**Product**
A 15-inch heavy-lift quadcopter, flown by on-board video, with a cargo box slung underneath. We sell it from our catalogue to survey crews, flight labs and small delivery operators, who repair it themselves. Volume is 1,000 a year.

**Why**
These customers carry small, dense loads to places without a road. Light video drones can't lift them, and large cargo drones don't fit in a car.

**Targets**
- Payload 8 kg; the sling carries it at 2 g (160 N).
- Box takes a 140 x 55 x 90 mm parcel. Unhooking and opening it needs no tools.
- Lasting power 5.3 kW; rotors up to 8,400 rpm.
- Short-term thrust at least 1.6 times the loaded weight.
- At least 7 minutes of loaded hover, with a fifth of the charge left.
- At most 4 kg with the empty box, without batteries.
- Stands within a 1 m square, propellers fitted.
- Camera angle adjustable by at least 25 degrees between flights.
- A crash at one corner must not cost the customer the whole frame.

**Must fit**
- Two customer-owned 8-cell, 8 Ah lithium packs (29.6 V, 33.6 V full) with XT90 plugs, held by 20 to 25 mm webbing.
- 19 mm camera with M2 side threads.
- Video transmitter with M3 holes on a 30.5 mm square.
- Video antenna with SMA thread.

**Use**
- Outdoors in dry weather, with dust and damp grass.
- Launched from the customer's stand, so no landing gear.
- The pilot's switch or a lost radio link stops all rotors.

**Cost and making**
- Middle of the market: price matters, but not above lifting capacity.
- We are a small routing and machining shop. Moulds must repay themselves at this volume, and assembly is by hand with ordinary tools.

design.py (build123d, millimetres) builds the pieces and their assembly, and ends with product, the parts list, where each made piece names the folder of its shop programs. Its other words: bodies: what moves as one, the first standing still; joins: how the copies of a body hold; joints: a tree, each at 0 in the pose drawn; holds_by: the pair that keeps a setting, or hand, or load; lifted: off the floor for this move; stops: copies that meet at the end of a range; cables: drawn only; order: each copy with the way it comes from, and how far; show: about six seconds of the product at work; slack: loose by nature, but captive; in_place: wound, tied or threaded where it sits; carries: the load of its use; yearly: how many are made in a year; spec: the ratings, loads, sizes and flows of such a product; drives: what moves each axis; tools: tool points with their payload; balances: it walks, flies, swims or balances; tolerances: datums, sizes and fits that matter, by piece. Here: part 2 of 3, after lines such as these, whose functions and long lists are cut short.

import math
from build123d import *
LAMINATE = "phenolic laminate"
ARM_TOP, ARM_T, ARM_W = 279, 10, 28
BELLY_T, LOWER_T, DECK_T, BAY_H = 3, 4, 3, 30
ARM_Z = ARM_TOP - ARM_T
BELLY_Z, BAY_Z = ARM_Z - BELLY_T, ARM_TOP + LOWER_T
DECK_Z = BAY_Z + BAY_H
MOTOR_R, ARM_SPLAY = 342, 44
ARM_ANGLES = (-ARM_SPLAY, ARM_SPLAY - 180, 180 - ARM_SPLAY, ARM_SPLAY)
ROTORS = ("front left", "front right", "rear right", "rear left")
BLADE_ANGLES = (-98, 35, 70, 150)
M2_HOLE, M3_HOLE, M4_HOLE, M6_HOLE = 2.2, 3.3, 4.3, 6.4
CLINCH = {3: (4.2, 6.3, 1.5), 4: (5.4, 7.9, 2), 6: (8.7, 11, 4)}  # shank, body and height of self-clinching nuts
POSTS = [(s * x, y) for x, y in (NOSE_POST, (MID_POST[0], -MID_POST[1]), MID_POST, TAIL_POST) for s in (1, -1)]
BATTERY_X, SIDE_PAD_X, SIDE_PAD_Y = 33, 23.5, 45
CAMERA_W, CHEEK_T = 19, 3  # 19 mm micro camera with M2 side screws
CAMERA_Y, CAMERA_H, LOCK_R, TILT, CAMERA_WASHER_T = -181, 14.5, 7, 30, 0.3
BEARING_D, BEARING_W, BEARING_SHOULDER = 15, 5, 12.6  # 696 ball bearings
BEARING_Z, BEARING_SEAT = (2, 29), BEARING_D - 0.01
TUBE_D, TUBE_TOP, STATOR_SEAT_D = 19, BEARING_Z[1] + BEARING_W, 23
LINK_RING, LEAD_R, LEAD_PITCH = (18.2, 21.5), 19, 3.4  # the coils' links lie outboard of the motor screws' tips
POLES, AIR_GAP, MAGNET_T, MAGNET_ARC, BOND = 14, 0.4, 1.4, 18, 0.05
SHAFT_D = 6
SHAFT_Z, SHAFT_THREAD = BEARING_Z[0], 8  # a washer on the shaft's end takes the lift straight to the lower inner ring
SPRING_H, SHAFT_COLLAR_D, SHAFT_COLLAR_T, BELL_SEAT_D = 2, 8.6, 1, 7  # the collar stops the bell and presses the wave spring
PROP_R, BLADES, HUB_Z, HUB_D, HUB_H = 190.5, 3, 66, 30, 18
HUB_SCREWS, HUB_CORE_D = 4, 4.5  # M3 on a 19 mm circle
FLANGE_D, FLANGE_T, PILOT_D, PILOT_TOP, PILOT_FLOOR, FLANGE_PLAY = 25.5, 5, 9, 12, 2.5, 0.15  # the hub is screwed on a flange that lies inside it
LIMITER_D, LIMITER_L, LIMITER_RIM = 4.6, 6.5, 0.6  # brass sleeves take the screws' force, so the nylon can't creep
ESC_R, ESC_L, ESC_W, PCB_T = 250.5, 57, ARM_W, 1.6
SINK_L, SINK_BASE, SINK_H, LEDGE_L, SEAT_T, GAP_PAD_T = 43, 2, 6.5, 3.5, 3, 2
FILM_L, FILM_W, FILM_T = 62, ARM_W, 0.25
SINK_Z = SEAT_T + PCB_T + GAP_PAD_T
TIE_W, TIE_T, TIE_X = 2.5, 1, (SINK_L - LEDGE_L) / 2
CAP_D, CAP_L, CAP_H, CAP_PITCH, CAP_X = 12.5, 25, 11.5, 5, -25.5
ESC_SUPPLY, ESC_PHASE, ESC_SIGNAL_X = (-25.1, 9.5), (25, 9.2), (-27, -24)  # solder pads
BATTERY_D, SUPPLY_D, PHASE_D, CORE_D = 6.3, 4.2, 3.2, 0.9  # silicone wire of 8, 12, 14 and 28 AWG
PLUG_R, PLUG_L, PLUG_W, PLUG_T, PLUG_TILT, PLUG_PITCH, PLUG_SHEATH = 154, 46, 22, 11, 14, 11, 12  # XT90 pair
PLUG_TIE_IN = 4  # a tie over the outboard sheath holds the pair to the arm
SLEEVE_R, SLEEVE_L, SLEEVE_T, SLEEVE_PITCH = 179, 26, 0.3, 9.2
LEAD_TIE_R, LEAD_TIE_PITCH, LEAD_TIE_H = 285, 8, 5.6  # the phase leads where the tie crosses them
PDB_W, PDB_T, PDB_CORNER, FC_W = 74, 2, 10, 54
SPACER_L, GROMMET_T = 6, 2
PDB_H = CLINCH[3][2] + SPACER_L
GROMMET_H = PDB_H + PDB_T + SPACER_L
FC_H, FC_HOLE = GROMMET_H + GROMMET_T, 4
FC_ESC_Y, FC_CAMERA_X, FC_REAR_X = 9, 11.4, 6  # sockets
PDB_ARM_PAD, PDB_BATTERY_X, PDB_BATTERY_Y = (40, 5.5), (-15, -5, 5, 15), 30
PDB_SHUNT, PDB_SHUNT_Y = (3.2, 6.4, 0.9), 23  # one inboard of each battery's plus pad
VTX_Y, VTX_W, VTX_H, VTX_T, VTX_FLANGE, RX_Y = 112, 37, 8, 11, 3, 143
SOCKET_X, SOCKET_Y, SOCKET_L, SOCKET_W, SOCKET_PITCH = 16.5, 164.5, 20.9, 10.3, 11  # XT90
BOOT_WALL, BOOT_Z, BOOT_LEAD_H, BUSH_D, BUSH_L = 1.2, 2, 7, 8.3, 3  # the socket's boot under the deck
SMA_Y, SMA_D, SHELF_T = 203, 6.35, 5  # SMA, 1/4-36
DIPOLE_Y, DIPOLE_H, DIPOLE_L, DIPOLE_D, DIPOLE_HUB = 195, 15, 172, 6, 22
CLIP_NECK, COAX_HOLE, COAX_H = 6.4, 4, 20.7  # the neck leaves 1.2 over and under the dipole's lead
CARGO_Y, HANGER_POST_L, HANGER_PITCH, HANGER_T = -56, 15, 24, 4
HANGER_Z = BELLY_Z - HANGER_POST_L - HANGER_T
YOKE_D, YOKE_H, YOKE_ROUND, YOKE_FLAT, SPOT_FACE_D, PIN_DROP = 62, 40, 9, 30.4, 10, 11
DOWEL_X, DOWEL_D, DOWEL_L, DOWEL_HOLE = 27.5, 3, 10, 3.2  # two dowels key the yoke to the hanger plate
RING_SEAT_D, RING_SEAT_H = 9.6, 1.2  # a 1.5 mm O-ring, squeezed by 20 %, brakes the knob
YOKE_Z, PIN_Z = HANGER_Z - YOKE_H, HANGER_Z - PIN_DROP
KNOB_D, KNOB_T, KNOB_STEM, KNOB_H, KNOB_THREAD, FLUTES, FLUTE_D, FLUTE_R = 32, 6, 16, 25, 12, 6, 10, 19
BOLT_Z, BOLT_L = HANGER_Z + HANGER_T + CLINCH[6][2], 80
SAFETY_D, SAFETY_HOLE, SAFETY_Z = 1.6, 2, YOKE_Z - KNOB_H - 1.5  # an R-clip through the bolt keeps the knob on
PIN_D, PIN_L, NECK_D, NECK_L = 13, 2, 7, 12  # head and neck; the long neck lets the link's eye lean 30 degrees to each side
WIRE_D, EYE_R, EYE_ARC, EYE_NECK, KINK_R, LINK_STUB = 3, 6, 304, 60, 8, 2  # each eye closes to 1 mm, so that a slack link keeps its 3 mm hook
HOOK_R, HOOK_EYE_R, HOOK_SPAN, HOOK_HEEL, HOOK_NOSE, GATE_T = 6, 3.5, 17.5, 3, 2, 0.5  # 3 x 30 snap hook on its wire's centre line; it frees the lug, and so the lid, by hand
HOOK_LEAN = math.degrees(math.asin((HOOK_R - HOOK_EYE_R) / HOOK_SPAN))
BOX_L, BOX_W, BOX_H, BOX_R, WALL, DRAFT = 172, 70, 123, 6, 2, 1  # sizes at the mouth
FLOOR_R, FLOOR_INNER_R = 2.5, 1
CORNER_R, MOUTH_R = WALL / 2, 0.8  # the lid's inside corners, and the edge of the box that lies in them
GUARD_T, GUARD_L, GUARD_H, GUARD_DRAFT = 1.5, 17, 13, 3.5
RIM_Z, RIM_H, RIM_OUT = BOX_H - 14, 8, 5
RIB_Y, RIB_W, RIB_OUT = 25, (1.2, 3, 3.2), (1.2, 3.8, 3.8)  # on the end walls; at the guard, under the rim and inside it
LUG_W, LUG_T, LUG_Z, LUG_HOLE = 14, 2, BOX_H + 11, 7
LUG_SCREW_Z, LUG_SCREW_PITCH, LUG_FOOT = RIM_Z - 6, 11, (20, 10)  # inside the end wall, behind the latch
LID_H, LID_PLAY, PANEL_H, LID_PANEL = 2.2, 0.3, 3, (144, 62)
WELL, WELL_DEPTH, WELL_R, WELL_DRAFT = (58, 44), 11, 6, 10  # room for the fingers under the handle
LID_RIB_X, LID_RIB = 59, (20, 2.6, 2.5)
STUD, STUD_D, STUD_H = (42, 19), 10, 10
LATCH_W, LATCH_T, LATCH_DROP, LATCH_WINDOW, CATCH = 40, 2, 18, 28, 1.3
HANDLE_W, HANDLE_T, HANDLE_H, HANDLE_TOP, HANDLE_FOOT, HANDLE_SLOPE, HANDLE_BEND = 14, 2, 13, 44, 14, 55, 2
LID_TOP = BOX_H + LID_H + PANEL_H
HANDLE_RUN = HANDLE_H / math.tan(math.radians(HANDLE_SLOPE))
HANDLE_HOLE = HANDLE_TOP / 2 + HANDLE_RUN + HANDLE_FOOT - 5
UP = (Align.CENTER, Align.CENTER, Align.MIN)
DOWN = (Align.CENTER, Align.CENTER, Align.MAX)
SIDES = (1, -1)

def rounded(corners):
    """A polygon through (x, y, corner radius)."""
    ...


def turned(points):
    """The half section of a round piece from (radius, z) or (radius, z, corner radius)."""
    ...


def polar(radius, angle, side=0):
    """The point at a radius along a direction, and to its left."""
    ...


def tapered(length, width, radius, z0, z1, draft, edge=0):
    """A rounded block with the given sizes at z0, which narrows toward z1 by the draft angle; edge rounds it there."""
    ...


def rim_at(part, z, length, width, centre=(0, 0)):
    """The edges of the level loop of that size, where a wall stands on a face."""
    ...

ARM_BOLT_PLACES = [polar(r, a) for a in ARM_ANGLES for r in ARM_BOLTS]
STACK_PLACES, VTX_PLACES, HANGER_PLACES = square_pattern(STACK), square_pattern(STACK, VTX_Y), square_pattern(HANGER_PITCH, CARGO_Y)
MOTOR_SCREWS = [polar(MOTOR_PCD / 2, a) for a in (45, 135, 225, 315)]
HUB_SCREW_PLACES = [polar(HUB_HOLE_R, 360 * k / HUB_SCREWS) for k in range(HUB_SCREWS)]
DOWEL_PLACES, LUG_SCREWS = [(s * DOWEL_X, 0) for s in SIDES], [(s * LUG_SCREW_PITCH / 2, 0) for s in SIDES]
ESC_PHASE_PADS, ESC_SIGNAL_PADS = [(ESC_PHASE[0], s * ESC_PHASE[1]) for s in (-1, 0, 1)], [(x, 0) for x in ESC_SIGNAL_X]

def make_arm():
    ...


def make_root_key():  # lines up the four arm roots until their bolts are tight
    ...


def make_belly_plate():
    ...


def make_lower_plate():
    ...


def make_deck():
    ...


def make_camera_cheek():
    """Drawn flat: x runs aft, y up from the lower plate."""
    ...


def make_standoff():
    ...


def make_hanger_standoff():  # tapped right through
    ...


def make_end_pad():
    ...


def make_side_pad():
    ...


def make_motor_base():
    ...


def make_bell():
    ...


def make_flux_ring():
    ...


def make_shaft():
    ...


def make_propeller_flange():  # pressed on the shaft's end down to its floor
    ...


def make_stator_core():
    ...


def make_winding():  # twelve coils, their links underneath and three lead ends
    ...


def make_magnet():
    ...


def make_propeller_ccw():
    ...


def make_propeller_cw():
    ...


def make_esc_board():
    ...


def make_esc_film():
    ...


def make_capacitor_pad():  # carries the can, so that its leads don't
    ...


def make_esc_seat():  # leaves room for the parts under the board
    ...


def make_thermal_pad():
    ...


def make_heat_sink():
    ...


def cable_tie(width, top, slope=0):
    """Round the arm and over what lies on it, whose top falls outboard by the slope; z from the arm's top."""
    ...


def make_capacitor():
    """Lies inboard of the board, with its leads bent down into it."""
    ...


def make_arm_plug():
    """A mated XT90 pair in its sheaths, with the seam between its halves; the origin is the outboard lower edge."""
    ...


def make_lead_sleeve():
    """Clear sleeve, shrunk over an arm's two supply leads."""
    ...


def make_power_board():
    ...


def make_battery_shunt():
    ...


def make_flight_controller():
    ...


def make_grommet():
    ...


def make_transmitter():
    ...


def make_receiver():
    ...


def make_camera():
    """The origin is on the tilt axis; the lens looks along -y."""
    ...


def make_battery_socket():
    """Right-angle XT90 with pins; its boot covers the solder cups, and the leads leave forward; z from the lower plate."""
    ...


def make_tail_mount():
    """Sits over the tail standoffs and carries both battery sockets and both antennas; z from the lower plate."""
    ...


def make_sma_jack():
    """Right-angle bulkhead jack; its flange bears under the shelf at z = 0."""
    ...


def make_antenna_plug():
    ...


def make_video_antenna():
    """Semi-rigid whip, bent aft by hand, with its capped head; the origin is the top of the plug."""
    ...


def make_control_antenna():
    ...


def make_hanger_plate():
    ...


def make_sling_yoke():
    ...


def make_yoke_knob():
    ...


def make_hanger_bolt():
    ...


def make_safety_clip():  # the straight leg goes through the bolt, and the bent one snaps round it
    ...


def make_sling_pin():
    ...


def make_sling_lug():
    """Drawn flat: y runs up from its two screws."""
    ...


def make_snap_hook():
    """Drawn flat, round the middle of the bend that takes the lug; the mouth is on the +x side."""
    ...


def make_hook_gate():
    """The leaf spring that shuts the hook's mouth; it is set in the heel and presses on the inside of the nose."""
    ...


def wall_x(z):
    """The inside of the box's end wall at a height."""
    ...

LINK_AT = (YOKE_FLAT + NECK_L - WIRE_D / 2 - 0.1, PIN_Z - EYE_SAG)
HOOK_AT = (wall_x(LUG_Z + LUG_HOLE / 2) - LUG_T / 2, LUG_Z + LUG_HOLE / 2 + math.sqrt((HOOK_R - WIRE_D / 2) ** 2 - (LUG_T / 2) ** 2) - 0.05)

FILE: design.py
def link_slope():
    """The angle from the upright and the straight length of the sling link's long run."""
    neck = 2 * EYE_R * math.sin(math.radians(EYE_NECK))
    out, drop = HOOK_AT[0] - LINK_AT[0], LINK_AT[1] - HOOK_AT[1] - neck - LINK_STUB
    angle = math.atan2(out, drop)
    for _ in range(8):
        run = (out - KINK_R * (1 - math.cos(angle)), drop - KINK_R * math.sin(angle))
        angle = math.atan2(*run)
    return math.degrees(angle), math.hypot(*run) - neck - (EYE_R + HOOK_EYE_R - WIRE_D - 0.02) - HOOK_SPAN


def link_start():
    """The free end of the upper eye, and the way the wire runs from it."""
    start = math.radians(90 - EYE_NECK + EYE_ARC)
    return Vector(0, EYE_R * math.sin(start), -EYE_R * math.cos(start)), Vector(0, -math.cos(start), -math.sin(start))


def make_sling_link():
    """Wire with an eye at each end; the origin is the upper eye's centre."""
    slope, run = link_slope()
    point, heading = link_start()
    x, y = Vector(1, 0, 0), Vector(0, 1, 0)
    leant = x.rotate(Axis.Y, -slope)
    moves = [(EYE_ARC, EYE_R, -x), (EYE_NECK, EYE_R, x), LINK_STUB, (slope, KINK_R, -y), run, (EYE_NECK, EYE_R, leant), (EYE_ARC, EYE_R, -leant)]
    with BuildPart() as link:
        with BuildSketch(Plane(point, z_dir=heading)):
            Circle(WIRE_D / 2)
        with BuildLine():
            for move in moves:
                if isinstance(move, tuple):
                    angle, radius, about = move
                    centre = point + about.cross(heading) * radius
                    swing = lambda v, share: v.rotate(Axis((0, 0, 0), about), angle * share)
                    ThreePointArc(point, centre + swing(point - centre, 0.5), centre + swing(point - centre, 1))
                    point, heading = centre + swing(point - centre, 1), swing(heading, 1)
                else:
                    Line(point, point + heading * move)
                    point += heading * move
        sweep()
    return link.part


# ================================================================ cargo box, z from the floor
def box_skin(grow, z0, z1, floor_r=0, draft=DRAFT):
    """The box's drafted wall, moved out by grow, between two heights."""
    less = (BOX_H - z1) * math.tan(math.radians(DRAFT)) - grow
    with BuildPart() as skin:
        add(tapered(BOX_L - 2 * less, BOX_W - 2 * less, BOX_R - less, z1, z0, draft))
        if floor_r:
            fillet(skin.faces().sort_by(Axis.Z)[0].edges(), floor_r)
    return skin.part


def cargo_box_moulding():
    rim_top, rim_l, rim_w = RIM_Z + RIM_H, BOX_L + 2 * RIM_OUT, BOX_W + 2 * RIM_OUT
    with BuildPart() as box:
        add(tapered(rim_l, rim_w, BOX_R + RIM_OUT - 3, RIM_Z, rim_top, DRAFT))  # turned-down rim
        add(tapered(rim_l - 2 * WALL, rim_w - 2 * WALL, BOX_R + RIM_OUT - 3 - WALL + 1, RIM_Z, rim_top - WALL, DRAFT), mode=Mode.SUBTRACT)
        add(box_skin(0, GUARD_T, rim_top, FLOOR_R))
        neck = (BOX_H - rim_top) * math.tan(math.radians(DRAFT))
        add(tapered(BOX_L - 2 * neck, BOX_W - 2 * neck, BOX_R - neck, rim_top, BOX_H, DRAFT, MOUTH_R))
        add(box_skin(-WALL, GUARD_T + WALL, BOX_H, FLOOR_INNER_R), mode=Mode.SUBTRACT)
        for s in SIDES:
            with BuildSketch(Plane.XZ):  # catch for the lid's latch
                x = rim_l / 2
                add(rounded([(s * (x - 1), RIM_Z, 0), (s * (x + LID_PLAY + CATCH), RIM_Z, 0), (s * (x + LID_PLAY + CATCH), RIM_Z + 1, 0), (s * (x - 1), RIM_Z + 7, 0)]))
            extrude(amount=LATCH_WINDOW / 2 - 3, both=True)
            for y in (RIB_Y, -RIB_Y):  # ribs from the guards up into the rim
                for z, width, out in zip((GUARD_H + 0.2, RIM_Z, rim_top - WALL / 2), RIB_W, RIB_OUT):
                    with BuildSketch(Plane.XY.offset(z)):
                        with Locations((s * (wall_x(z) + WALL + (out - 1) / 2), y)):
                            Rectangle(out + 1, width)
                loft(ruled=True)
    return box.part


def make_cargo_box():
    with BuildPart() as box:
        add(cargo_box_moulding())
        with Locations(*[Location((0, y, LUG_SCREW_Z), (0, 90, 0)) for y, _ in LUG_SCREWS]):
            Hole(M3_HOLE / 2)
    return box.part


def make_box_lid():
    skirt, grow = RIM_Z + RIM_H, LID_PLAY + WALL
    latch_x, latch_root = BOX_L / 2 + RIM_OUT + LID_PLAY, BOX_L / 2 - WALL
    studs = [(a * STUD[0], b * STUD[1]) for a in SIDES for b in SIDES]
    with BuildPart() as stud_core:
        revolve(turned([(0, 0), (STUD_D / 2 - 1.5, 0), (STUD_D / 2 - 2, STUD_H, CORNER_R), (0, STUD_H)]), Axis.Z)
    with BuildPart() as lid:
        add(tapered(BOX_L + 2 * grow, BOX_W + 2 * grow, BOX_R + WALL - 1, skirt, BOX_H + LID_H, DRAFT, CORNER_R + WALL))
        add(tapered(*LID_PANEL, 6, BOX_H + LID_H, LID_TOP, 20, CORNER_R + WALL / 2))
        with Locations(*[(x, y, LID_TOP) for x, y in studs]):  # stacking studs
            Cone(STUD_D / 2 + 0.5, STUD_D / 2, STUD_H, align=UP)
        fillet([*rim_at(lid, BOX_H + LID_H, *LID_PANEL), *[edge for stud in studs for edge in rim_at(lid, LID_TOP, STUD_D + 1, STUD_D + 1, stud)]], CORNER_R)
        for s in SIDES:  # latches, hung from the lid's top for a long spring length
            with BuildSketch(Plane.XZ):
                add(rounded([(s * x, z, r) for x, z, r in [
                    (latch_root, skirt, 0), (BOX_L / 2 + grow, skirt, 0), (BOX_L / 2 + grow + 0.1, BOX_H, 0.8),
                    (latch_x - 0.1, BOX_H, 0.8), (latch_x + 0.2, skirt - LATCH_DROP, 0), (latch_x + LATCH_T - 0.2, skirt - LATCH_DROP, 0),
                    (latch_x + LATCH_T, skirt + 0.5, 0), (latch_x + LATCH_T - 0.1, BOX_H + LID_H, 2), (latch_root, BOX_H + LID_H, 0)]]))
            extrude(amount=LATCH_W / 2, both=True)
        with Locations(*[(s * (latch_x + LATCH_T / 2), 0, RIM_Z - 0.2) for s in SIDES]):
            Box(LATCH_T + 0.4, LATCH_WINDOW, RIM_H - 1, align=UP, mode=Mode.SUBTRACT)
        add(tapered(BOX_L + 2 * LID_PLAY, BOX_W + 2 * LID_PLAY, BOX_R, skirt, BOX_H, DRAFT, CORNER_R), mode=Mode.SUBTRACT)
        add(tapered(LID_PANEL[0] - 2 * WALL, LID_PANEL[1] - 2 * WALL, 4, BOX_H, LID_TOP - WALL, 20, CORNER_R), mode=Mode.SUBTRACT)
        with Locations(*[(x, y, LID_TOP - WALL) for x, y in studs]):
            add(stud_core.part, mode=Mode.SUBTRACT)
        add(tapered(WELL[0] + 2 * WALL, WELL[1] + 2 * WALL, WELL_R + WALL, LID_TOP, LID_TOP - WELL_DEPTH - WALL, WELL_DRAFT, CORNER_R + WALL))
        fillet(rim_at(lid, LID_TOP - WALL, WELL[0] + 2 * WALL, WELL[1] + 2 * WALL), CORNER_R)
        add(tapered(*WELL, WELL_R, LID_TOP, LID_TOP - WELL_DEPTH, WELL_DRAFT, CORNER_R), mode=Mode.SUBTRACT)
        with Locations(*[(s * LID_RIB_X, 0) for s in SIDES]):
            add(tapered(*LID_RIB[:2], 1, LID_TOP, LID_TOP + LID_RIB[2], 10))
        with Locations(*[(s * (wall_x(BOX_H) - LUG_T / 2 + 0.2), 0, BOX_H) for s in SIDES]):  # slots for the lugs; the lid props them apart
            Box(LUG_T + 0.9, LUG_W + 1, LID_H, align=UP, mode=Mode.SUBTRACT)
        with Locations(*[(s * HANDLE_HOLE, 0, LID_TOP) for s in SIDES]):
            Hole(M3_HOLE / 2, WALL)
    return lid.part


def make_lid_handle():
    knee = HANDLE_TOP / 2 + HANDLE_RUN
    middle = [(knee + HANDLE_FOOT, HANDLE_T / 2), (knee, HANDLE_T / 2), (HANDLE_TOP / 2, HANDLE_T / 2 + HANDLE_H)]
    with BuildPart() as handle:
        with BuildLine(Plane.XZ):
            FilletPolyline(*middle, *[(-x, z) for x, z in reversed(middle)], radius=HANDLE_BEND + HANDLE_T / 2)
        with BuildSketch(Plane.YZ.offset(middle[0][0])):
            with Locations((0, HANDLE_T / 2)):
                Rectangle(HANDLE_W, HANDLE_T)
        sweep()
        fillet([e for e in handle.edges().filter_by(Axis.Z) if abs(e.center().X) > knee + 1], 3)
        with Locations(*[(s * HANDLE_HOLE, 0) for s in SIDES]):
            Hole(M3_HOLE / 2)
    return handle.part


GUARD_IN = (BOX_H - GUARD_T) * math.tan(math.radians(DRAFT))
GUARD_AT = (BOX_L / 2 - GUARD_IN, BOX_W / 2 - GUARD_IN)  # the corner of the box's floor


def guard_outside():
    """Round the whole floor, with one corner of the floor at the origin."""
    return Pos(-GUARD_AT[0], -GUARD_AT[1]) * box_skin(GUARD_T + 0.5, 0, GUARD_H, FLOOR_R + 0.5, GUARD_DRAFT)


def make_corner_guard():
    with BuildPart() as guard:
        add(guard_outside())
        with Locations((-GUARD_AT[0], -GUARD_AT[1])):
            add(box_skin(0, GUARD_T, GUARD_H, FLOOR_R - 0.5), mode=Mode.SUBTRACT)
        add(tapered(2 * GUARD_L, 2 * GUARD_L, 4, 0, GUARD_H, 5), mode=Mode.INTERSECT)
    return guard.part


# ================================================================ standard parts
def cap_screw(d, length):  # ISO 4762
    head, key = {2: (3.8, 1.5), 3: (5.5, 2.5), 4: (7, 3)}[d]
    with BuildPart() as screw:
        Cylinder(head / 2, d, align=UP)
        Cylinder(d / 2, length, align=DOWN)
        with BuildSketch(Plane.XY.offset(d)):
            RegularPolygon(key / 2, 6, major_radius=False)
        extrude(amount=-0.55 * d, mode=Mode.SUBTRACT)
    return screw.part


def button_screw(d, length):  # ISO 7380
    head, high, key = {3: (5.7, 1.65, 2), 4: (7.6, 2.2, 2.5)}[d]
    with BuildPart() as screw:
        with BuildSketch(Plane.XZ):
            with BuildLine():
                Polyline((0.4 * d, high), (0, high), (0, -length), (d / 2, -length), (d / 2, 0), (head / 2, 0), (head / 2, 0.15 * high))
                RadiusArc((head / 2, 0.15 * high), (0.4 * d, high), -head * 0.6)
            make_face()
        revolve(axis=Axis.Z)
        with BuildSketch(Plane.XY.offset(high)):
            RegularPolygon(key / 2, 6, major_radius=False)
        extrude(amount=-0.6 * high, mode=Mode.SUBTRACT)
    return screw.part


def hexagon(flats, high, bore=0, shank=(0, 0), collar=0):
    """A nut, with its nylon collar if it has one, or a bolt."""
    with BuildPart() as part:
        with BuildSketch():
            RegularPolygon(flats / 2, 6, major_radius=False)
        extrude(amount=high)
        if collar:
            Cylinder(0.45 * flats, high + collar, align=UP)
        if bore:
            Hole(bore / 2)
        else:
            Cylinder(shank[0] / 2, shank[1], align=DOWN)
    return part.part


def sleeve(bore, *steps):
    """Washers, spacers, bearing rings and round nuts from (outside diameter, from, to)."""
    with BuildPart() as part:
        for d, z0, z1 in steps:
            with Locations((0, 0, z0)):
                Cylinder(d / 2, z1 - z0, align=UP)
        Hole(bore / 2)
    return part.part


def press_nut(d):
    shank, body, high = CLINCH[d]
    return sleeve(d, (shank, -0.9, 0), (body, 0, high))


def make_dowel():  # ISO 2338
    with BuildPart() as dowel:
        Cylinder(DOWEL_D / 2, DOWEL_L, align=UP)
        chamfer(dowel.edges().filter_by(GeomType.CIRCLE), 0.3)
    return dowel.part


def make_o_ring():  # 6 x 1.5
    with BuildPart() as ring:
        Torus(3.75, 0.75)
    return ring.part


# ================================================================ places
FLIP = Rot(180, 0, 0)
ARMS = [Location((0, 0, ARM_TOP), (0, 0, a)) for a in ARM_ANGLES]
STATORS = [arm * Pos(MOTOR_R, 0, 0) for arm in ARMS]
SPINNERS = [Location(s.position, (0, 0, a)) for s, a in zip(STATORS, BLADE_ANGLES)]
HUB_SEATS = [at * Pos(x, y, HUB_Z + FLANGE_T) for at in SPINNERS for x, y in HUB_SCREW_PLACES]
ESCS = [arm * Pos(ESC_R, 0, FILM_T) for arm in ARMS]
PLUGS = [arm * Pos(PLUG_R, 0, 0) * Rot(0, PLUG_TILT, 0) for arm in ARMS]
PLUG_TIE_H = PLUG_T / math.cos(math.radians(PLUG_TILT)) + PLUG_TIE_IN * math.tan(math.radians(PLUG_TILT))
CAMERA_AT = (0, CAMERA_Y, BAY_Z + CAMERA_H)
CAMERA_SEATS = [Pos(*CAMERA_AT) * Location((s * (CAMERA_W / 2 + CHEEK_T), y, 0), (0, 90 * s, 0)) for s in SIDES for y in (0, LOCK_R)]
CARGO_SIDES = [Pos(0, CARGO_Y, 0) * Rot(0, 0, a) for a in (0, 180)]
OUTWARD = Rot(0, 90, 0)
LUGS = [at * Pos(wall_x(LUG_SCREW_Z), 0, LUG_SCREW_Z) * Rot(0, DRAFT, 0) * Location(Plane.YZ) for at in CARGO_SIDES]  # on the inside of the end walls, z outward
HOOKS = [at * Pos(HOOK_AT[0], 0, HOOK_AT[1]) * Rot(0, -link_slope()[0], 0) * Location(Plane.XZ) for at in CARGO_SIDES]
LUG_SEATS = [at * Pos(*place) for at in LUGS for place in LUG_SCREWS]
GUARDS = [Location((a * GUARD_AT[0], CARGO_Y + b * GUARD_AT[1], 0), (0, 0, t)) for a, b, t in ((1, 1, 0), (-1, 1, 90), (-1, -1, 180), (1, -1, 270))]
SMA_Z = DECK_Z - SHELF_T

if __name__ == "__main__":
    arm, cheek, post, hanger_post = make_arm(), make_camera_cheek(), make_standoff(), make_hanger_standoff()
    end_pad, side_pad = make_end_pad(), make_side_pad()
    base, bell, flux_ring, shaft = make_motor_base(), make_bell(), make_flux_ring(), make_shaft()
    core, winding, magnet, wave_spring = make_stator_core(), make_winding(), make_magnet(), sleeve(6.3, (8.6, 0, SPRING_H))
    inner_ring, outer_ring = sleeve(SHAFT_D, (8.9, 0, BEARING_W)), sleeve(9.3, (BEARING_D, 0, BEARING_W))
    prop_ccw, prop_cw, flange = make_propeller_ccw(), make_propeller_cw(), make_propeller_flange()
    limiter = sleeve(3.2, (LIMITER_D + 0.06, 0, LIMITER_L), (6.2, LIMITER_L, LIMITER_L + LIMITER_RIM))
    esc, esc_seat, thermal_pad, sink = make_esc_board(), make_esc_seat(), make_thermal_pad(), make_heat_sink()
    esc_film, capacitor_pad, tie, plug_tie = make_esc_film(), make_capacitor_pad(), cable_tie(ESC_W, FILM_T + SINK_Z + SINK_BASE), cable_tie(PLUG_W, PLUG_TIE_H, PLUG_TILT)
    lead_sleeve, lead_tie = make_lead_sleeve(), cable_tie(2 * LEAD_TIE_PITCH + PHASE_D, LEAD_TIE_H + PHASE_D / 2 + 0.2)
    capacitor, arm_plug, socket, grommet = make_capacitor(), make_arm_plug(), make_battery_socket(), make_grommet()
    pin, link, hook, gate = make_sling_pin(), make_sling_link(), make_snap_hook(), make_hook_gate()
    lug, guard, dowel = make_sling_lug(), make_corner_guard(), make_dowel()
    m2x6, m3x8, m3x12 = cap_screw(2, 6), cap_screw(3, 8), cap_screw(3, 12)
    m3x10, m3x20, m3x45, m4x16, m4x20 = button_screw(3, 10), button_screw(3, 20), button_screw(3, 45), button_screw(4, 16), button_screw(4, 20)
    m3_lock, m3_press, m4_press = hexagon(5.5, 2.4, 3, collar=1.6), press_nut(3), press_nut(4)
    wide_washer, camera_washer = sleeve(3.2, (9, 0, 0.8)), sleeve(2.2, (5, 0, CAMERA_WASHER_T))
    spacer, long_spacer, shunt = sleeve(3.2, (6, 0, SPACER_L)), sleeve(3.2, (6, 0, VTX_H)), make_battery_shunt()
    assembly = Compound(children=[
        Pos(0, 0, BELLY_Z) * make_belly_plate(),  # Belly plate-1
        Pos(0, 0, ARM_Z) * make_root_key(),  # Root key-1
        *[at * Pos(0, 0, -ARM_T) * arm for at in ARMS],  # Arm
        Pos(0, 0, ARM_TOP) * make_lower_plate(),  # Lower plate-1
        Pos(0, 0, DECK_Z) * make_deck(),  # Deck-1
        *[Pos(x, y, BAY_Z) * m4_press for x, y in ARM_BOLT_PLACES],  # Arm press nut
        *[Pos(x, y, BELLY_Z) * FLIP * m4x20 for x, y in ARM_BOLT_PLACES],  # Arm bolt, thread lock
        *[Pos(x, y, BAY_Z) * post for x, y in POSTS],  # Standoff
        *[Pos(x, y, ARM_TOP) * FLIP * m3x10 for x, y in POSTS],  # Frame screw, thread lock
        *[Pos(x, y, DECK_Z + DECK_T) * m3x10 for x, y in POSTS],  # Frame screw, thread lock
        *[Location((0, 0, DECK_Z + DECK_T), (0, 0, a)) * end_pad for a in (0, 180)],  # End pad
        *[Location((a * BATTERY_X - s * SIDE_PAD_X, b * SIDE_PAD_Y, DECK_Z + DECK_T), (0, 0, 90 - 90 * s)) * side_pad for a in SIDES for b in SIDES for s in SIDES],  # Side pad
        *[Location(Plane.YZ.offset(x)) * Pos(0, BAY_Z, 0) * cheek for x in (CAMERA_W / 2, -CAMERA_W / 2 - CHEEK_T)],  # Camera cheek
        Pos(*CAMERA_AT) * make_camera(),  # Camera-1
        *[at * camera_washer for at in CAMERA_SEATS],  # Camera washer
        *[at * Pos(0, 0, CAMERA_WASHER_T) * m2x6 for at in CAMERA_SEATS],  # Camera screw, nylon patch
        *[at * base for at in STATORS],  # Motor base
        *[at * core for at in STATORS],  # Stator core
        *[at * winding for at in STATORS],  # Stator winding
        *[at * Pos(0, 0, z) * outer_ring for at in STATORS for z in BEARING_Z],  # Bearing outer ring
        *[at * Pos(0, 0, z) * inner_ring for at in STATORS for z in BEARING_Z],  # Bearing inner ring
        *[at * Pos(x, y, -ARM_T) * FLIP * m4x16 for at in STATORS for x, y in MOTOR_SCREWS],  # Motor screw, thread lock
        *[at * bell for at in SPINNERS],  # Rotor bell
        *[at * flux_ring for at in SPINNERS],  # Rotor flux ring
        *[at * Rot(0, 0, 360 * k / POLES - MAGNET_ARC / 2) * magnet for at in SPINNERS for k in range(POLES)],  # Rotor magnet
        *[at * shaft for at in SPINNERS],  # Motor shaft
        *[at * Pos(0, 0, TUBE_TOP) * wave_spring for at in SPINNERS],  # Preload spring
        *[at * Pos(0, 0, SHAFT_Z) * FLIP * wide_washer for at in SPINNERS],  # Shaft washer
        *[at * Pos(0, 0, SHAFT_Z - 0.8) * FLIP * m3x8 for at in SPINNERS],  # Shaft screw, thread lock
        *[at * Pos(0, 0, HUB_Z + PILOT_TOP) * m3x8 for at in SPINNERS],  # Shaft screw, thread lock
        *[at * Pos(0, 0, HUB_Z) * flange for at in SPINNERS],  # Propeller flange
        *[at * Pos(0, 0, HUB_Z) * prop_ccw for at in SPINNERS[0::2]],  # Propeller CCW
        *[at * Pos(0, 0, HUB_Z) * prop_cw for at in SPINNERS[1::2]],  # Propeller CW
        *[at * limiter for at in HUB_SEATS],  # Hub sleeve
        *[at * Pos(0, 0, LIMITER_L + LIMITER_RIM) * m3x12 for at in HUB_SEATS],  # Propeller screw, thread lock
        *[at * Pos(0, 0, -FILM_T) * esc_film for at in ESCS],  # ESC film
        *[at * esc_seat for at in ESCS],  # ESC seat
        *[at * Pos(0, 0, SEAT_T) * esc for at in ESCS],  # ESC board
        *[at * Pos(0, 0, SEAT_T + PCB_T) * thermal_pad for at in ESCS],  # Thermal pad
        *[at * Pos(0, 0, SINK_Z) * sink for at in ESCS],  # ESC heat sink
        *[at * Pos(s * TIE_X, 0, -FILM_T) * tie for at in ESCS for s in SIDES],  # Cable tie
        *[at * Pos(-(ESC_L + CAP_L) / 2 - 1, 0, -FILM_T) * capacitor_pad for at in ESCS],  # Capacitor pad
        *[at * capacitor for at in ESCS],  # Capacitor
        *[at * arm_plug for at in PLUGS],  # Arm plug
        *[at * Pos(PLUG_R - PLUG_TIE_IN, 0, 0) * plug_tie for at in ARMS],  # Plug tie
        *[at * Pos(SLEEVE_R, 0, 0) * lead_sleeve for at in ARMS],  # Lead sleeve
        *[at * Pos(LEAD_TIE_R, 0, 0) * lead_tie for at in ARMS],  # Lead tie
        *[Pos(x, y, BAY_Z) * m3_press for x, y in STACK_PLACES],  # Stack press nut
        *[Pos(x, y, BELLY_Z) * FLIP * m3x45 for x, y in STACK_PLACES],  # Stack screw
        *[Pos(x, y, BAY_Z + h - SPACER_L) * spacer for h in (PDB_H, GROMMET_H) for x, y in STACK_PLACES],  # Stack spacer
        Pos(0, 0, BAY_Z + PDB_H) * make_power_board(),  # Power board-1
        *[Pos(x, PDB_SHUNT_Y, BAY_Z + PDB_H + PDB_T) * shunt for x in PDB_BATTERY_X[::2]],  # Battery shunt
        Pos(0, 0, BAY_Z + FC_H) * make_flight_controller(),  # Flight controller-1
        *[Pos(x, y, BAY_Z + GROMMET_H) * grommet for x, y in STACK_PLACES],  # Grommet
        *[Pos(x, y, BAY_Z + FC_H + PCB_T + GROMMET_T) * m3_lock for x, y in STACK_PLACES],  # Lock nut
        *[Pos(x, y, ARM_TOP) * FLIP * m3x20 for x, y in VTX_PLACES],  # Transmitter screw
        *[Pos(x, y, BAY_Z) * long_spacer for x, y in VTX_PLACES],  # Transmitter spacer
        Pos(0, VTX_Y, BAY_Z + VTX_H) * make_transmitter(),  # Video transmitter-1
        *[Pos(x, y, BAY_Z + VTX_H + VTX_FLANGE) * m3_lock for x, y in VTX_PLACES],  # Lock nut
        Pos(0, RX_Y, BAY_Z) * make_receiver(),  # Receiver-1
        Pos(0, 0, BAY_Z) * make_tail_mount(),  # Tail mount-1
        *[Pos(s * SOCKET_X, SOCKET_Y, BAY_Z) * socket for s in SIDES],  # Battery socket
        Pos(0, SMA_Y, SMA_Z) * make_sma_jack(),  # SMA jack-1
        Pos(0, SMA_Y, DECK_Z) * hexagon(8, 2, SMA_D),  # SMA nut-1
        Pos(0, SMA_Y, SMA_Z + 8) * make_antenna_plug(),  # Antenna plug-1
        Pos(0, SMA_Y, SMA_Z + 23) * make_video_antenna(),  # Video antenna-1
        Pos(0, DIPOLE_Y, BAY_Z + DIPOLE_H) * make_control_antenna(),  # Control antenna-1
        *[Pos(x, y, BELLY_Z - HANGER_POST_L) * hanger_post for x, y in HANGER_PLACES],  # Hanger standoff
        *[Pos(x, y, ARM_Z) * m3x10 for x, y in HANGER_PLACES],  # Frame screw, thread lock
        *[Pos(x, y, HANGER_Z) * FLIP * m3x10 for x, y in HANGER_PLACES],  # Frame screw, thread lock
        Pos(0, CARGO_Y, HANGER_Z) * make_hanger_plate(),  # Hanger plate-1

        Pos(0, CARGO_Y, HANGER_Z + HANGER_T) * press_nut(6),  # Hanger press nut-1
        Pos(0, CARGO_Y, BOLT_Z) * make_hanger_bolt(),  # Hanger bolt, thread lock-1
        Pos(0, CARGO_Y, YOKE_Z) * make_sling_yoke(),  # Sling yoke-1
        *[Pos(x, CARGO_Y + y, HANGER_Z + HANGER_T - DOWEL_L) * dowel for x, y in DOWEL_PLACES],  # Yoke dowel
        Pos(0, CARGO_Y, YOKE_Z - KNOB_H) * make_yoke_knob(),  # Yoke knob-1
        Pos(0, CARGO_Y, YOKE_Z - RING_SEAT_H / 2) * make_o_ring(),  # Knob friction ring-1
        Pos(0, CARGO_Y, SAFETY_Z) * make_safety_clip(),  # Safety clip-1
        *[at * Pos(YOKE_FLAT, 0, PIN_Z) * OUTWARD * pin for at in CARGO_SIDES],  # Sling pin
        *[at * Pos(YOKE_FLAT + NECK_L + PIN_L, 0, PIN_Z) * OUTWARD * m4x20 for at in CARGO_SIDES],  # Pin screw, thread lock
        *[at * Pos(LINK_AT[0], 0, LINK_AT[1]) * link for at in CARGO_SIDES],  # Sling link
        *[at * hook for at in HOOKS],  # Snap hook
        *[at * gate for at in HOOKS],  # Hook gate
        Pos(0, CARGO_Y, 0) * make_cargo_box(),  # Cargo box-1
        Pos(0, CARGO_Y, 0) * make_box_lid(),  # Box lid-1
        Pos(0, CARGO_Y, LID_TOP) * make_lid_handle(),  # Lid handle-1
        *[Pos(s * HANDLE_HOLE, CARGO_Y, LID_TOP + HANDLE_T) * m3x10 for s in SIDES],  # Handle screw
        *[Pos(s * HANDLE_HOLE, CARGO_Y, LID_TOP - WALL) * FLIP * wide_washer for s in SIDES],  # Handle washer
        *[Pos(s * HANDLE_HOLE, CARGO_Y, LID_TOP - WALL - 0.8) * FLIP * m3_lock for s in SIDES],  # Lock nut
        *[at * guard for at in GUARDS],  # Corner guard
        *[at * Pos(0, 0, -LUG_T) * lug for at in LUGS],  # Sling lug
        *[at * Pos(0, 0, WALL) * wide_washer for at in LUG_SEATS],  # Lug washer
        *[at * Pos(0, 0, WALL + 0.8) * m3x10 for at in LUG_SEATS],  # Lug screw
        *[at * Pos(0, 0, -LUG_T) * FLIP * m3_lock for at in LUG_SEATS],  # Lock nut
    ])


# ================================================================ product
def copies(name, first, last=None):
    return [f"{name}-{n}" for n in range(first, (last or first) + 1)]


def nth(name, k, each=1):
    """The copies that belong to the k-th arm."""
    return copies(name, k * each + 1, (k + 1) * each)


def made(folder, material, finish, **more):
    return {"folder": folder, "material": material, "finish": finish, **more}


def bought(name, material, finish, grams, **more):
    return {"bought": name, "material": material, "finish": finish, "grams": grams, **more}


def steel(name):
    return {"bought": name, "finish": "blackened steel"}


def thread(male, d, pitch, start, end):
    return {"male": male, "d": d, "pitch": pitch, "from": start, "to": end}


def put(names, way, travel, **more):
    return {"put": names, "from": way, "travel": travel, **more}


def propeller_of(k):
    return f"Propeller {'CW' if k % 2 else 'CCW'}-{k // 2 + 1}"


def cable(d, colour, *points):
    """Points on the frame, or (body, point)."""
    named = [p if isinstance(p[0], str) else ("frame", p) for p in points]
    spots = [Vector(p) for _, p in named]
    ways = [(spots[min(n + 1, len(spots) - 1)] - spots[max(n - 1, 0)]).normalized() for n in range(len(spots))]
    return {"d": d, "finish": f"{colour} plastic", "through": [[body, [round(v, 2) for v in p], [round(v, 3) for v in way]] for (body, _), p, way in zip(named, spots, ways)]}


def ribbon(colours, pitch, *points, across=(1, 0, 0), tails=None):
    """The cores of a signal lead, side by side; with tails, they part at the end and each goes on to its own pad."""
    named = [p if isinstance(p[0], str) else ("frame", p) for p in points]
    shifts = [Vector(across) * pitch * (n - (len(colours) - 1) / 2) for n in range(len(colours))]
    return [cable(CORE_D, colour, *[(body, tuple(Vector(p) + shift)) for body, p in named], *tail) for colour, shift, tail in zip(colours, shifts, tails or [()] * len(colours))]


def on(place, *points):
    return [tuple((place * Pos(*p)).position) for p in points]


def arm_cables(k):
    arm, plug, esc = ARMS[k], PLUGS[k], ESCS[k]
    pad_h, esc_h, (pad_r, pad_side) = LOWER_T + PDB_H + PDB_T + SUPPLY_D / 2, SEAT_T + PCB_T, PDB_ARM_PAD
    sleeve_h = SLEEVE_T + SUPPLY_D / 2 + 0.1
    leads = []
    for s, colour in ((-1, RED), (1, "black")):
        pin = s * PLUG_PITCH / 2
        leads.append(cable(SUPPLY_D, colour, *on(arm, (pad_r, s * pad_side, pad_h), (62, s * pad_side, pad_h + 2), (88, pin, pad_h + 3)), *on(plug, (-PLUG_L, pin, PLUG_T / 2))))
        leads.append(cable(SUPPLY_D, colour, *on(plug, (0, pin, PLUG_T / 2)), *on(arm, *[(SLEEVE_R + u * SLEEVE_L / 2, s * SLEEVE_PITCH / 2, sleeve_h) for u in (-0.9, 0, 0.8)],
                                                                                  (201, s * 6.2, 3.2), (213, s * 8.6, 6)),
                           *on(esc, (ESC_SUPPLY[0], s * ESC_SUPPLY[1], esc_h + SUPPLY_D / 2))))
    for s in (-1, 0, 1):
        leads.append(cable(PHASE_D, "black", *on(esc, (ESC_PHASE[0], s * ESC_PHASE[1], esc_h + PHASE_D / 2)),
                           *on(arm, (LEAD_TIE_R, s * LEAD_TIE_PITCH, LEAD_TIE_H), (300, s * 4.2, 2.6), (312, s * LEAD_PITCH, 2.2), (MOTOR_R - LEAD_R - 1, s * LEAD_PITCH, 2.2))))
    a, b = (1 if v > 0 else -1 for v in polar(1, ARM_ANGLES[k]))
    throttle, ground = [(x, y, SEAT_T - 0.5) for x, y in ESC_SIGNAL_PADS]
    leads.extend(ribbon(("dark grey", "black"), 1, bay(a * FC_W / 2, b * FC_ESC_Y, FC_H + PCB_T + 0.8), bay(a * (FC_W / 2 + 8), b * (FC_ESC_Y + 3), FC_H + 2),
                       *on(arm, *[(r, -a * b * side, h) for r, side, h in SIGNAL_RUN]), across=(*polar(0, ARM_ANGLES[k], 1), 0), tails=(on(esc, throttle), on(esc, GROUND_PASS, ground))))
    return leads


def bay(x, y, h):
    return x, y, BAY_Z + h


def body_cables():
    fc_top, pdb_top, edge = FC_H + PCB_T + 0.8, PDB_H + PDB_T, FC_W / 2
    leads = []
    cups = [x + s * SOCKET_PITCH / 2 for x in (-SOCKET_X, SOCKET_X) for s in (-1, 1)]
    for colour, cup, run, pad in zip((RED, "black") * 2, cups, BATTERY_RUN, PDB_BATTERY_X):
        leads.append(cable(BATTERY_D, colour, bay(cup, SOCKET_Y - SOCKET_W / 2 - BOOT_WALL - BUSH_L, BOOT_LEAD_H), bay(cup, 147, 6.3), bay(run, 129, 4), bay(run, 96, 4.2),
                           bay((run + pad) / 2, 68, 9.5), bay(pad, 45, pdb_top + 3.6), bay(pad, PDB_BATTERY_Y, pdb_top + BATTERY_D / 2)))
    return leads + [
        *ribbon(("orange", "orange", "orange", "black", "black", "black", RED, "white", "yellow", "green"), 1.25, bay(0, -PDB_W / 2 + 1, pdb_top + 1.3), bay(0, -44, pdb_top + 0.8), bay(0, -50.5, (pdb_top + fc_top) / 2 + 1),
                bay(0, -44, fc_top + 1.6), bay(0, -edge - 6, fc_top + 0.6), bay(0, -edge, fc_top + 0.4)),
        *ribbon((RED, "black", "yellow"), 1, bay(FC_CAMERA_X, -edge, fc_top + 0.2), bay(FC_CAMERA_X, -60, 19), bay(3, -125, 12), bay(0, -152, CAMERA_H - 3), ("camera", bay(0, CAMERA_Y + 10, CAMERA_H))),
        *ribbon(("black", "yellow", "black", "black", "orange", "orange"), 1.25, bay(-FC_REAR_X, edge, fc_top + 0.2), bay(-6, 60, 20), bay(-4, VTX_Y - VTX_W / 2, VTX_H + 4)),
        *ribbon(("green", "white", "black", RED), 1, bay(FC_REAR_X, edge, fc_top + 0.1), bay(3, 55, 19), bay(0, 85, 9), bay(0, 110, 3), bay(0, RX_Y - 9, 2)),
        cable(1.8, "black", bay(0, VTX_Y + VTX_W / 2, VTX_H + 4), bay(0, 143, 17.5), bay(0, 156, COAX_H), bay(0, 175, COAX_H), bay(0, 190, COAX_H), bay(0, SMA_Y - 3.5, BAY_H - 8.6)),
        cable(1.2, "black", bay(0, RX_Y - 4, 4.6), bay(0, RX_Y + 2, 10.5), bay(0, 154, DIPOLE_H - 0.4), bay(0, 172, DIPOLE_H), bay(0, DIPOLE_Y - DIPOLE_D / 2, DIPOLE_H))]


def motor_steps(k):
    outer, inner = nth("Bearing outer ring", k, 2), nth("Bearing inner ring", k, 2)
    rotor = [{"put": nth("Rotor bell", k)}, put(nth("Motor shaft", k), BELOW, 60), put(nth("Rotor flux ring", k), BELOW, 40), put(nth("Rotor magnet", k, POLES), BELOW, 30),
             put(nth("Propeller flange", k), ABOVE, 15), put(nth(SHAFT_SCREW, k + 4), ABOVE, 12)]  # then balanced to G 6.3 with putty under the bell's top
    motor = [{"put": nth("Motor base", k)}, put([outer[0], inner[0]], BELOW, 12), put([outer[1], inner[1]], ABOVE, 10),
             put(nth("Stator core", k) + nth("Stator winding", k), ABOVE, 38), put(nth("Preload spring", k), ABOVE, 6),
             {"group": f"rotor {k + 1}", "steps": rotor}, put([f"@rotor {k + 1}"], ABOVE, 41), put(nth("Shaft washer", k), BELOW, 6), put(nth(SHAFT_SCREW, k), BELOW, 12)]
    return [{"group": f"motor {k + 1}", "steps": motor}, put([f"@motor {k + 1}"], ABOVE, 10), put(nth("Motor screw, thread lock", k, 4), BELOW, 20)]


def propeller_steps(k):
    sleeved = [{"put": [propeller_of(k)]}, put(nth("Hub sleeve", k, HUB_SCREWS), ABOVE, 15)]  # then balanced by scraping the heavy blades' undersides
    return [{"group": f"propeller {k + 1}", "steps": sleeved}, put([f"@propeller {k + 1}"], ABOVE, 20), put(nth(PROP_SCREW, k, HUB_SCREWS), ABOVE, 20)]


def hook_of(k):
    return nth("Snap hook", k) + nth("Hook gate", k)


def sling_steps(k):
    """The hook's nose goes through the lug and the hook is swung up; the link's eye goes in past the gate likewise."""
    at, outward = HOOKS[k], (LEFT, RIGHT)[k]
    way = lambda *point: tuple((at * Pos(*point)).position - at.position)
    swing = lambda point, angle: {"at": on(at, point)[0], "axis": way(0, 0, -1), "angle": angle}
    return [{"put": hook_of(k), "turn": swing((0, 0, 0), 90 + HOOK_LEAN + link_slope()[0]), "path": [[-(HOOK_NOSE + LUG_T) * outward[0], 0, 0], [0, 0, 15]]},
            {"put": nth("Sling link", k), "turn": swing((0, HOOK_SPAN, 0), 90 - HOOK_LEAN), "path": [way(*polar(0, HOOK_LEAN, -HOOK_HEEL - WIRE_D), 0), way(*polar(15, HOOK_LEAN), 0)]}]


def pairs(first, second, how):
    return [[a, b, how] for a, b in zip(first, second if len(second) > 1 else second * len(first))]


ABOVE, BELOW, LEFT, RIGHT = [0, 0, 1], [0, 0, -1], [1, 0, 0], [-1, 0, 0]
RED = "#d8261c"
BATTERY_RUN = (-21.8, -8.7, 8.7, 21.8)  # on both sides of the transmitter's spacers
SIGNAL_RUN = [(62, 13, 18), (88, 12.5, 8), (115, 12.4, 1), (PLUG_R, 12.4, 0.6), (200, 12, 0.6), (212, 8, 0.8), (219, 2.5, 1.4)]  # beside the plug and under its tie
GROUND_PASS = (*ESC_SIGNAL_PADS[0], 1.1)  # the ground core passes under the throttle pad on the way to its own
FRAME_SCREW, SHAFT_SCREW, PROP_SCREW, CAMERA_SCREW = "Frame screw, thread lock", "Shaft screw, thread lock", "Propeller screw, thread lock", "Camera screw, nylon patch"
CARBON, ANODISED, BLACK = "#2b2d30 plastic", "#16171a anodised", "#1b1c1f plastic"
STATOR = "wound stator 4822 of a brushless outrunner motor, 12 slots, 380 rpm/V, 8S, 80 A peak"
ANTENNA, TIE = "5.8 GHz video antenna with SMA plug", "cable tie 2.5 x 120, heat and UV stabilised, 125 C"
HOOK = "snap hook 3 x 30 with leaf spring gate, 250 N working load"
FOUR = range(len(ARMS))

product = {
    "name": "15-inch heavy-lift FPV quadcopter",
    "yearly": 1000,
    "pieces": {
        "Arm": made("arm", LAMINATE, CARBON),
        "Root key": made("root_key", LAMINATE, CARBON),
        "Belly plate": made("belly_plate", LAMINATE, CARBON),
        "Lower plate": made("lower_plate", LAMINATE, CARBON),
        "Deck": made("deck", LAMINATE, "#3a3c3f plastic"),
        "Camera cheek": made("camera_cheek", LAMINATE, CARBON),
        "Hanger plate": made("hanger_plate", LAMINATE, CARBON),
        "Standoff": made("standoff", "aluminium 6061-T6", ANODISED),
        "Hanger standoff": made("hanger_standoff", "aluminium 6061-T6", ANODISED),
        "End pad": made("end_pad", "rubber EPDM", "#333538 rubber"),
        "Side pad": made("side_pad", "rubber EPDM", "#333538 rubber"),
        "Motor base": made("motor_base", "aluminium 6061-T6", ANODISED),
        "Rotor bell": made("rotor_bell", "aluminium 6061-T6", ANODISED),
        "Rotor flux ring": made("flux_ring", "mild steel S235", "#1d1f23 paint"),
        "Motor shaft": made("motor_shaft", "stainless steel 420", "stainless steel"),
        "Propeller flange": made("propeller_flange", "aluminium 7075-T6", ANODISED),
        "Propeller CCW": made("propeller_ccw", "PA6-GF30", "#303236 plastic"),
        "Propeller CW": made("propeller_cw", "PA6-GF30", "#303236 plastic"),
        "ESC board": made("esc_board", "FR4", BLACK),
        "ESC film": made("esc_film", "PET", BLACK),
        "Capacitor pad": made("capacitor_pad", "rubber EPDM", "black rubber"),
        "ESC seat": made("esc_seat", "rubber EPDM", "black rubber"),
        "ESC heat sink": made("heat_sink", "aluminium 6063-T6", ANODISED),
        "Power board": made("power_board", "FR4", BLACK),
        "Flight controller": made("flight_controller", "FR4", BLACK),
        "Tail mount": made("tail_mount", "PA12", BLACK),
        "Sling yoke": made("sling_yoke", "aluminium 6061-T6", ANODISED),
        "Yoke knob": made("yoke_knob", "aluminium 6061-T6", ANODISED, threads=[thread(False, 6, 1, [0, 0, KNOB_THREAD], [0, 0, 0])]),
        "Sling pin": made("sling_pin", "stainless steel 303", "blackened steel"),
        "Sling link": made("sling_link", "spring steel", "blackened steel"),
        "Sling lug": made("sling_lug", "stainless steel 304", "blackened steel"),
        "Cargo box": made("cargo_box", "ASA", "#17262b plastic"),
        "Box lid": made("box_lid", "ASA", "#1a2226 plastic"),
        "Corner guard": made("corner_guard", "ASA", "#141b1f plastic"),
        "Lid handle": made("lid_handle", "aluminium 5052-H32", ANODISED),
        "Stator core": bought(STATOR, "electrical steel M270-35A", "dark grey paint", 123),
        "Stator winding": bought(STATOR, "copper", "copper", 51),
        "Rotor magnet": bought("neodymium arc magnet N42SH 22 x 7.9 x 1.4", "steel", "nickel", 1.82),
        "Bearing outer ring": {"bought": "BEARING 696"},
        "Bearing inner ring": {"bought": "BEARING 696"},
        "Preload spring": bought("crest-to-crest wave spring 6.3 x 8.6, free length 3.2, 20 N at 2", "stainless spring steel 301", "stainless steel", 0.15),
        "Hub sleeve": bought("knurled compression limiter with flange for M3, 4.6 x 6.5", "brass", "nickel", 0.6),
        "Thermal pad": bought("ceramic-filled silicone putty pad 43 x 28 x 2, 6 W/m K; it flows round the parts", "silicone", "dark grey rubber", 7),
        "Snap hook": bought(HOOK, "stainless steel 316", "blackened steel", 3),
        "Hook gate": bought(HOOK, "stainless spring steel 301", "blackened steel", 0.15, flexible=True),
        "Safety clip": bought("R-clip 1.6 x 30 for a 6 mm bolt", "spring steel", "blackened steel", 1, flexible=True),
        "Yoke dowel": {"bought": "ISO2338 3x10"},
        "Knob friction ring": {"bought": "ORING 6x1.5"},
        "Handle washer": bought("washer ISO 7093 M3", "stainless steel 304", "stainless steel", 0.3),
        "Lug washer": bought("washer ISO 7093 M3", "stainless steel 304", "blackened steel", 0.3),
        "Shaft washer": bought("washer ISO 7093 M3", "stainless steel 304", "stainless steel", 0.3),
        "Arm press nut": {"bought": "CLINCH M4"},
        "Stack press nut": {"bought": "CLINCH M3"},
        "Arm bolt, thread lock": steel("ISO7380 M4x20"),
        "Motor screw, thread lock": steel("ISO7380 M4x16"),
        "Pin screw, thread lock": steel("ISO7380 M4x20"),
        FRAME_SCREW: steel("ISO7380 M3x10"),
        SHAFT_SCREW: steel("ISO4762 M3x8"),
        PROP_SCREW: steel("ISO4762 M3x12"),
        CAMERA_SCREW: steel("ISO4762 M2x6"),
        "Camera washer": steel("ISO7089 M2"),
        "Stack screw": bought("flight stack screw, button head M3 x 45, fully threaded", "steel", "blackened steel", 2.3, threads=[thread(True, 3, 0.5, [0, 0, 0], [0, 0, -45])]),
        "Transmitter screw": steel("ISO7380 M3x20"),
        "Handle screw": steel("ISO7380 M3x10"),
        "Lug screw": steel("ISO7380 M3x10"),
        "Hanger bolt, thread lock": bought("hexagon bolt M6 x 80, 8.8, fully threaded, with a 2 mm pin hole", "steel", "blackened steel", 16.5,
                                           threads=[thread(True, 6, 1, [0, 0, 0], [0, 0, -BOLT_L])]),
        "Hanger press nut": {"bought": "CLINCH M6"},
        "Lock nut": {"bought": "ISO10511 M3"},
        "Stack spacer": bought("nylon spacer 3.2 x 6 x 6", "PA6", BLACK, 0.15),
        "Transmitter spacer": bought("aluminium spacer 3.2 x 6 x 8", "aluminium", ANODISED, 0.45),
        "Grommet": bought("M3 damping grommet for a 4 mm hole", "silicone", "blue rubber", 0.1),
        "Cable tie": bought(TIE, "PA6", BLACK, 0.3, flexible=True),
        "Plug tie": bought(TIE, "PA6", BLACK, 0.3, flexible=True),
        "Lead tie": bought(TIE, "PA6", BLACK, 0.3, flexible=True),
        "Lead sleeve": bought("clear heat-shrink sleeve 13 x 26", "PVC", "clear", 0.3, flexible=True),
        "Capacitor": bought("polymer capacitor 680 uF 50 V, 10 mOhm, 125 C, 12.5 x 25", "aluminium", "aluminium", 4.5),
        "Arm plug": bought("XT90H in-line plug and socket, mated, 90 A", "PA6", "#34363a plastic", 19),
        "Battery socket": bought("XT90 battery connector, right-angle, with moulded boot, 90 A, 120 A for 10 s", "PA6", "#f0b400 plastic", 13),
        "Battery shunt": bought("current shunt 0.2 mOhm, 5 W, 6.4 x 3.2", "copper", "dark grey paint", 0.2),
        "Camera": bought("analogue FPV camera 19 mm, 1500 lines, 2.1 mm lens, brass M2 inserts, 12 V 1 W", "ABS", BLACK, 9,
                         threads=[thread(False, 2, 0.4, [s * CAMERA_W / 2, y, 0], [s * (CAMERA_W / 2 - 4), y, 0]) for s in SIDES for y in (0, LOCK_R)]),
        "Video transmitter": bought("5.8 GHz video transmitter 5 W with heat sink, 25 mm fan and thermal cut-back, 12 V 1.8 A, 30.5 mm holes", "aluminium", ANODISED, 33),
        "Receiver": bought("915 MHz control receiver, sleeved, 5 V 0.5 W", "PVC", BLACK, 1.5),
        "SMA jack": bought("SMA right-angle bulkhead jack", "brass", "gold", 4, threads=[thread(True, SMA_D, 0.706, [0, 0, 13], [0, 0, 0])]),
        "SMA nut": bought("SMA nut 1/4-36", "brass", "gold", 0.4, threads=[thread(False, SMA_D, 0.706, [0, 0, 2], [0, 0, 0])]),
        "Antenna plug": bought(ANTENNA, "brass", "gold", 3, threads=[thread(False, SMA_D, 0.706, [0, 0, 0], [0, 0, 5])]),
        "Video antenna": bought(ANTENNA, "ABS", BLACK, 11),
        "Control antenna": bought("915 MHz T dipole antenna", "PVC", BLACK, 3.5),
    },
    "bodies": {
        "frame": ["Belly plate-1"],
        **{f"{ROTORS[k]} rotor": [*nth("Rotor bell", k), *nth("Rotor flux ring", k), *nth("Rotor magnet", k, POLES), *nth("Motor shaft", k), *nth("Bearing inner ring", k, 2),
                                  *nth("Preload spring", k), *nth("Shaft washer", k), *nth(SHAFT_SCREW, k), *nth(SHAFT_SCREW, k + 4), *nth("Propeller flange", k),
                                  propeller_of(k), *nth("Hub sleeve", k, HUB_SCREWS), *nth(PROP_SCREW, k, HUB_SCREWS)] for k in FOUR},
        "camera": ["Camera-1", *copies(CAMERA_SCREW, 1, 4), *copies("Camera washer", 1, 4)],
        "cargo": ["Cargo box-1", "Box lid-1", "Lid handle-1", *copies("Sling link", 1, 2), *hook_of(0), *hook_of(1), *copies("Handle screw", 1, 2), *copies("Lock nut", 9, 14),
                  *copies("Corner guard", 1, 4), *copies("Handle washer", 1, 2), *copies("Sling lug", 1, 2), *copies("Lug washer", 1, 4), *copies("Lug screw", 1, 4)],
    },
    "joins": [
        *pairs(copies("Arm press nut", 1, 12) + copies("Stack press nut", 1, 4), ["Lower plate-1"], "press"),  # in laminate these are broaching nuts
        *pairs(copies("End pad", 1, 2) + copies("Side pad", 1, 8), ["Deck-1"], "glue"),
        *[join for k in FOUR for join in [
            *pairs(nth("Bearing outer ring", k, 2), nth("Motor base", k), "press"),  # with retaining compound, against a shoulder
            *pairs(nth("Stator core", k), nth("Motor base", k), "glue"),
            *pairs(nth("Rotor bell", k) + nth("Propeller flange", k), nth("Motor shaft", k), "press"),
            *pairs(nth("Hub sleeve", k, HUB_SCREWS), [propeller_of(k)], "press"),
            *pairs(nth("Rotor flux ring", k), nth("Rotor bell", k), "glue"),
            *pairs(nth("Rotor magnet", k, POLES), nth("Rotor flux ring", k), "glue"),
            *pairs(nth("ESC film", k) + nth("Capacitor pad", k), nth("Arm", k), "glue"),
            *pairs(nth("ESC film", k) + nth("ESC board", k), nth("ESC seat", k), "glue"),
            *pairs(nth("Capacitor", k), nth("Capacitor pad", k), "glue"),
            *pairs(nth("Arm", k) + nth("Arm plug", k), nth("Plug tie", k), "tie"),
            *pairs(nth("Capacitor", k), nth("ESC board", k), "solder"),
            *pairs(nth("Cable tie", k, 2) + nth("Lead tie", k), nth("Arm", k), "tie"),
            *pairs(nth("Cable tie", k, 2), nth("ESC heat sink", k), "tie")]],
        ["Hanger press nut-1", "Hanger plate-1", "press"],  # a broaching nut too
        *pairs(copies("Yoke dowel", 1, 2), ["Sling yoke-1"], "press"),
        ["Safety clip-1", "Hanger bolt, thread lock-1", "clamp"],
        *pairs(copies("Snap hook", 1, 2), copies("Sling link", 1, 2), "linked"), *pairs(copies("Snap hook", 1, 2), copies("Sling lug", 1, 2), "linked"),
        ["Receiver-1", "Lower plate-1", "glue"],  # on foam tape
        *pairs(copies("Battery shunt", 1, 2), ["Power board-1"], "solder"),
        ["Control antenna-1", "Tail mount-1", "snap"],
        ["Box lid-1", "Cargo box-1", "snap"],
        *pairs(copies("Corner guard", 1, 4), ["Cargo box-1"], "glue"),
    ],
    "joints": [
        *[{"name": ROTORS[k], "type": "hinge", "on": "frame", "moves": f"{ROTORS[k]} rotor", "at": list(STATORS[k].position), "axis": ABOVE} for k in FOUR],
        {"name": "camera tilt", "type": "hinge", "on": "frame", "moves": "camera", "at": CAMERA_AT, "axis": RIGHT, "range": [0, TILT], "holds_by": ["Camera washer-2", "Camera cheek-1"]},
        {"name": "cargo swing", "type": "hinge", "on": "frame", "moves": "cargo", "at": [0, CARGO_Y, PIN_Z], "axis": LEFT, "range": [-90, 84], "slack": True, "lifted": True},  # until the box meets the frame
    ],
    "stops": [{"joint": "camera tilt", "at": a, "between": [f"{CAMERA_SCREW}-2", "Camera cheek-1"]} for a in (0, TILT)],
    # 380 rpm/V gives 0.025 N m/A: 1.65 N m at 66 A, and 2 N m at the controller's limit of 80 A, which turns the propeller at 8400 rpm for 74 N
    # Hover at 14 kg (aircraft, 8 kg of cargo, two 8 Ah packs): 5800 rpm, 0.92 N m and 690 W a rotor; with the packs strapped 55 mm aft, the front pair take 1.01 N m
    "drives": [{"joint": ROTORS[k], "by": nth("Stator core", k) + nth("Rotor flux ring", k), "rated": 1.65, "peak": 2, "speed": 50400} for k in FOUR],
    "tools": [{"on": "Cargo box-1", "at": [0, CARGO_Y, GUARD_T + WALL], "payload_kg": 8}],  # the aircraft's rating; the box holds 1.3 litres, so only dense cargo reaches it
    "carries": [{"on": ["Cargo box-1"], "newtons": 80}],
    "balances": True,  # it flies; it has no legs, and takes off from a stand
    "tolerances": {"Motor base": {"general": "ISO 2768-mK", "datums": [[20, 10, 0], [0, 0, BEARING_Z[1] + BEARING_W / 2]],
                                  "features": [{"at": [0, 0, z + BEARING_W / 2], "d": BEARING_SEAT, "size": "JS6"} for z in BEARING_Z]}},
    # Supply rails
    #   29.6 V (33.6 V full), 95 A in loaded hover: the operator's two 8S packs on the deck pads -> two XT90 sockets -> 8 AWG pairs -> power board
    #     both packs are plugged in for every flight, charged alike, and have anti-spark XT90-S plugs
    #     a shunt and its amplifier behind each plus pad show the flight controller whether both packs deliver; if not, it refuses take-off
    #     the flight controller adds up the four ESCs' currents and holds them to 180 A, or 240 A for 10 s (1.9 g loaded); any one rotor may still take its 80 A
    #   12 V, 2.5 A: 3 A fuse and step-down converter on the power board -> ten-way lead -> flight controller -> camera and video transmitter
    #   5 V, 1 A: second converter behind the same fuse -> the same lead -> flight controller (3.3 V regulator) and receiver
    # The motors' rail has no fuse, as one that blew would drop the aircraft; the flight controller shows the pilot volts, amps and charge used
    # Each motor: power board -> 12 AWG pair -> XT90 pair -> its ESC board with capacitor and shunt -> three 14 AWG phase leads -> stator winding
    # Each ESC: two-way DShot and ground (through 1 ohm) from its own socket on the flight controller; it reports current, speed and heat, and is told which way to turn
    #   rotor position comes from back EMF, so there is no encoder or brake; 7 W in hover and 23 W at 80 A leave by the sink at about 3.5 K/W
    # Sensors: gyro, accelerometer and barometer on the flight controller; camera -> overlay chip -> transmitter -> coaxial lead -> SMA jack
    # Stop: the radio's arming switch or a lost link (dipole -> receiver -> flight controller) stops all four motors; the battery plugs isolate
    "cables": [*[lead for k in FOUR for lead in arm_cables(k)], *body_cables()],
    "order": [
        {"put": ["Belly plate-1"]},
        put(copies("Hanger standoff", 1, 4), BELOW, 10), put(copies(FRAME_SCREW, 17, 20), ABOVE, 15),
        put(["Root key-1"], ABOVE, 15), put(copies("Arm", 1, 4), ABOVE, 15),
        {"group": "lower plate", "steps": [
            {"put": ["Lower plate-1"]}, put(copies("Arm press nut", 1, 12) + copies("Stack press nut", 1, 4), ABOVE, 5),
            put(copies("Standoff", 1, 8), ABOVE, 10), put(copies(FRAME_SCREW, 1, 8) + copies("Transmitter screw", 1, 4), BELOW, 30),
            put(copies("Transmitter spacer", 1, 4), ABOVE, 25), put(["Video transmitter-1"], ABOVE, 15), put(copies("Lock nut", 5, 8), ABOVE, 12)]},
        put(["@lower plate"], ABOVE, 15),
        put(copies("Arm bolt, thread lock", 1, 12) + copies("Stack screw", 1, 4), BELOW, 50),
        *[step for k in FOUR for step in motor_steps(k)],
        put(copies("ESC film", 1, 4) + copies("Capacitor pad", 1, 4), ABOVE, 10), put(copies("ESC seat", 1, 4), ABOVE, 10),
        put(copies("ESC board", 1, 4), ABOVE, 10), put(copies("Capacitor", 1, 4), ABOVE, 10),
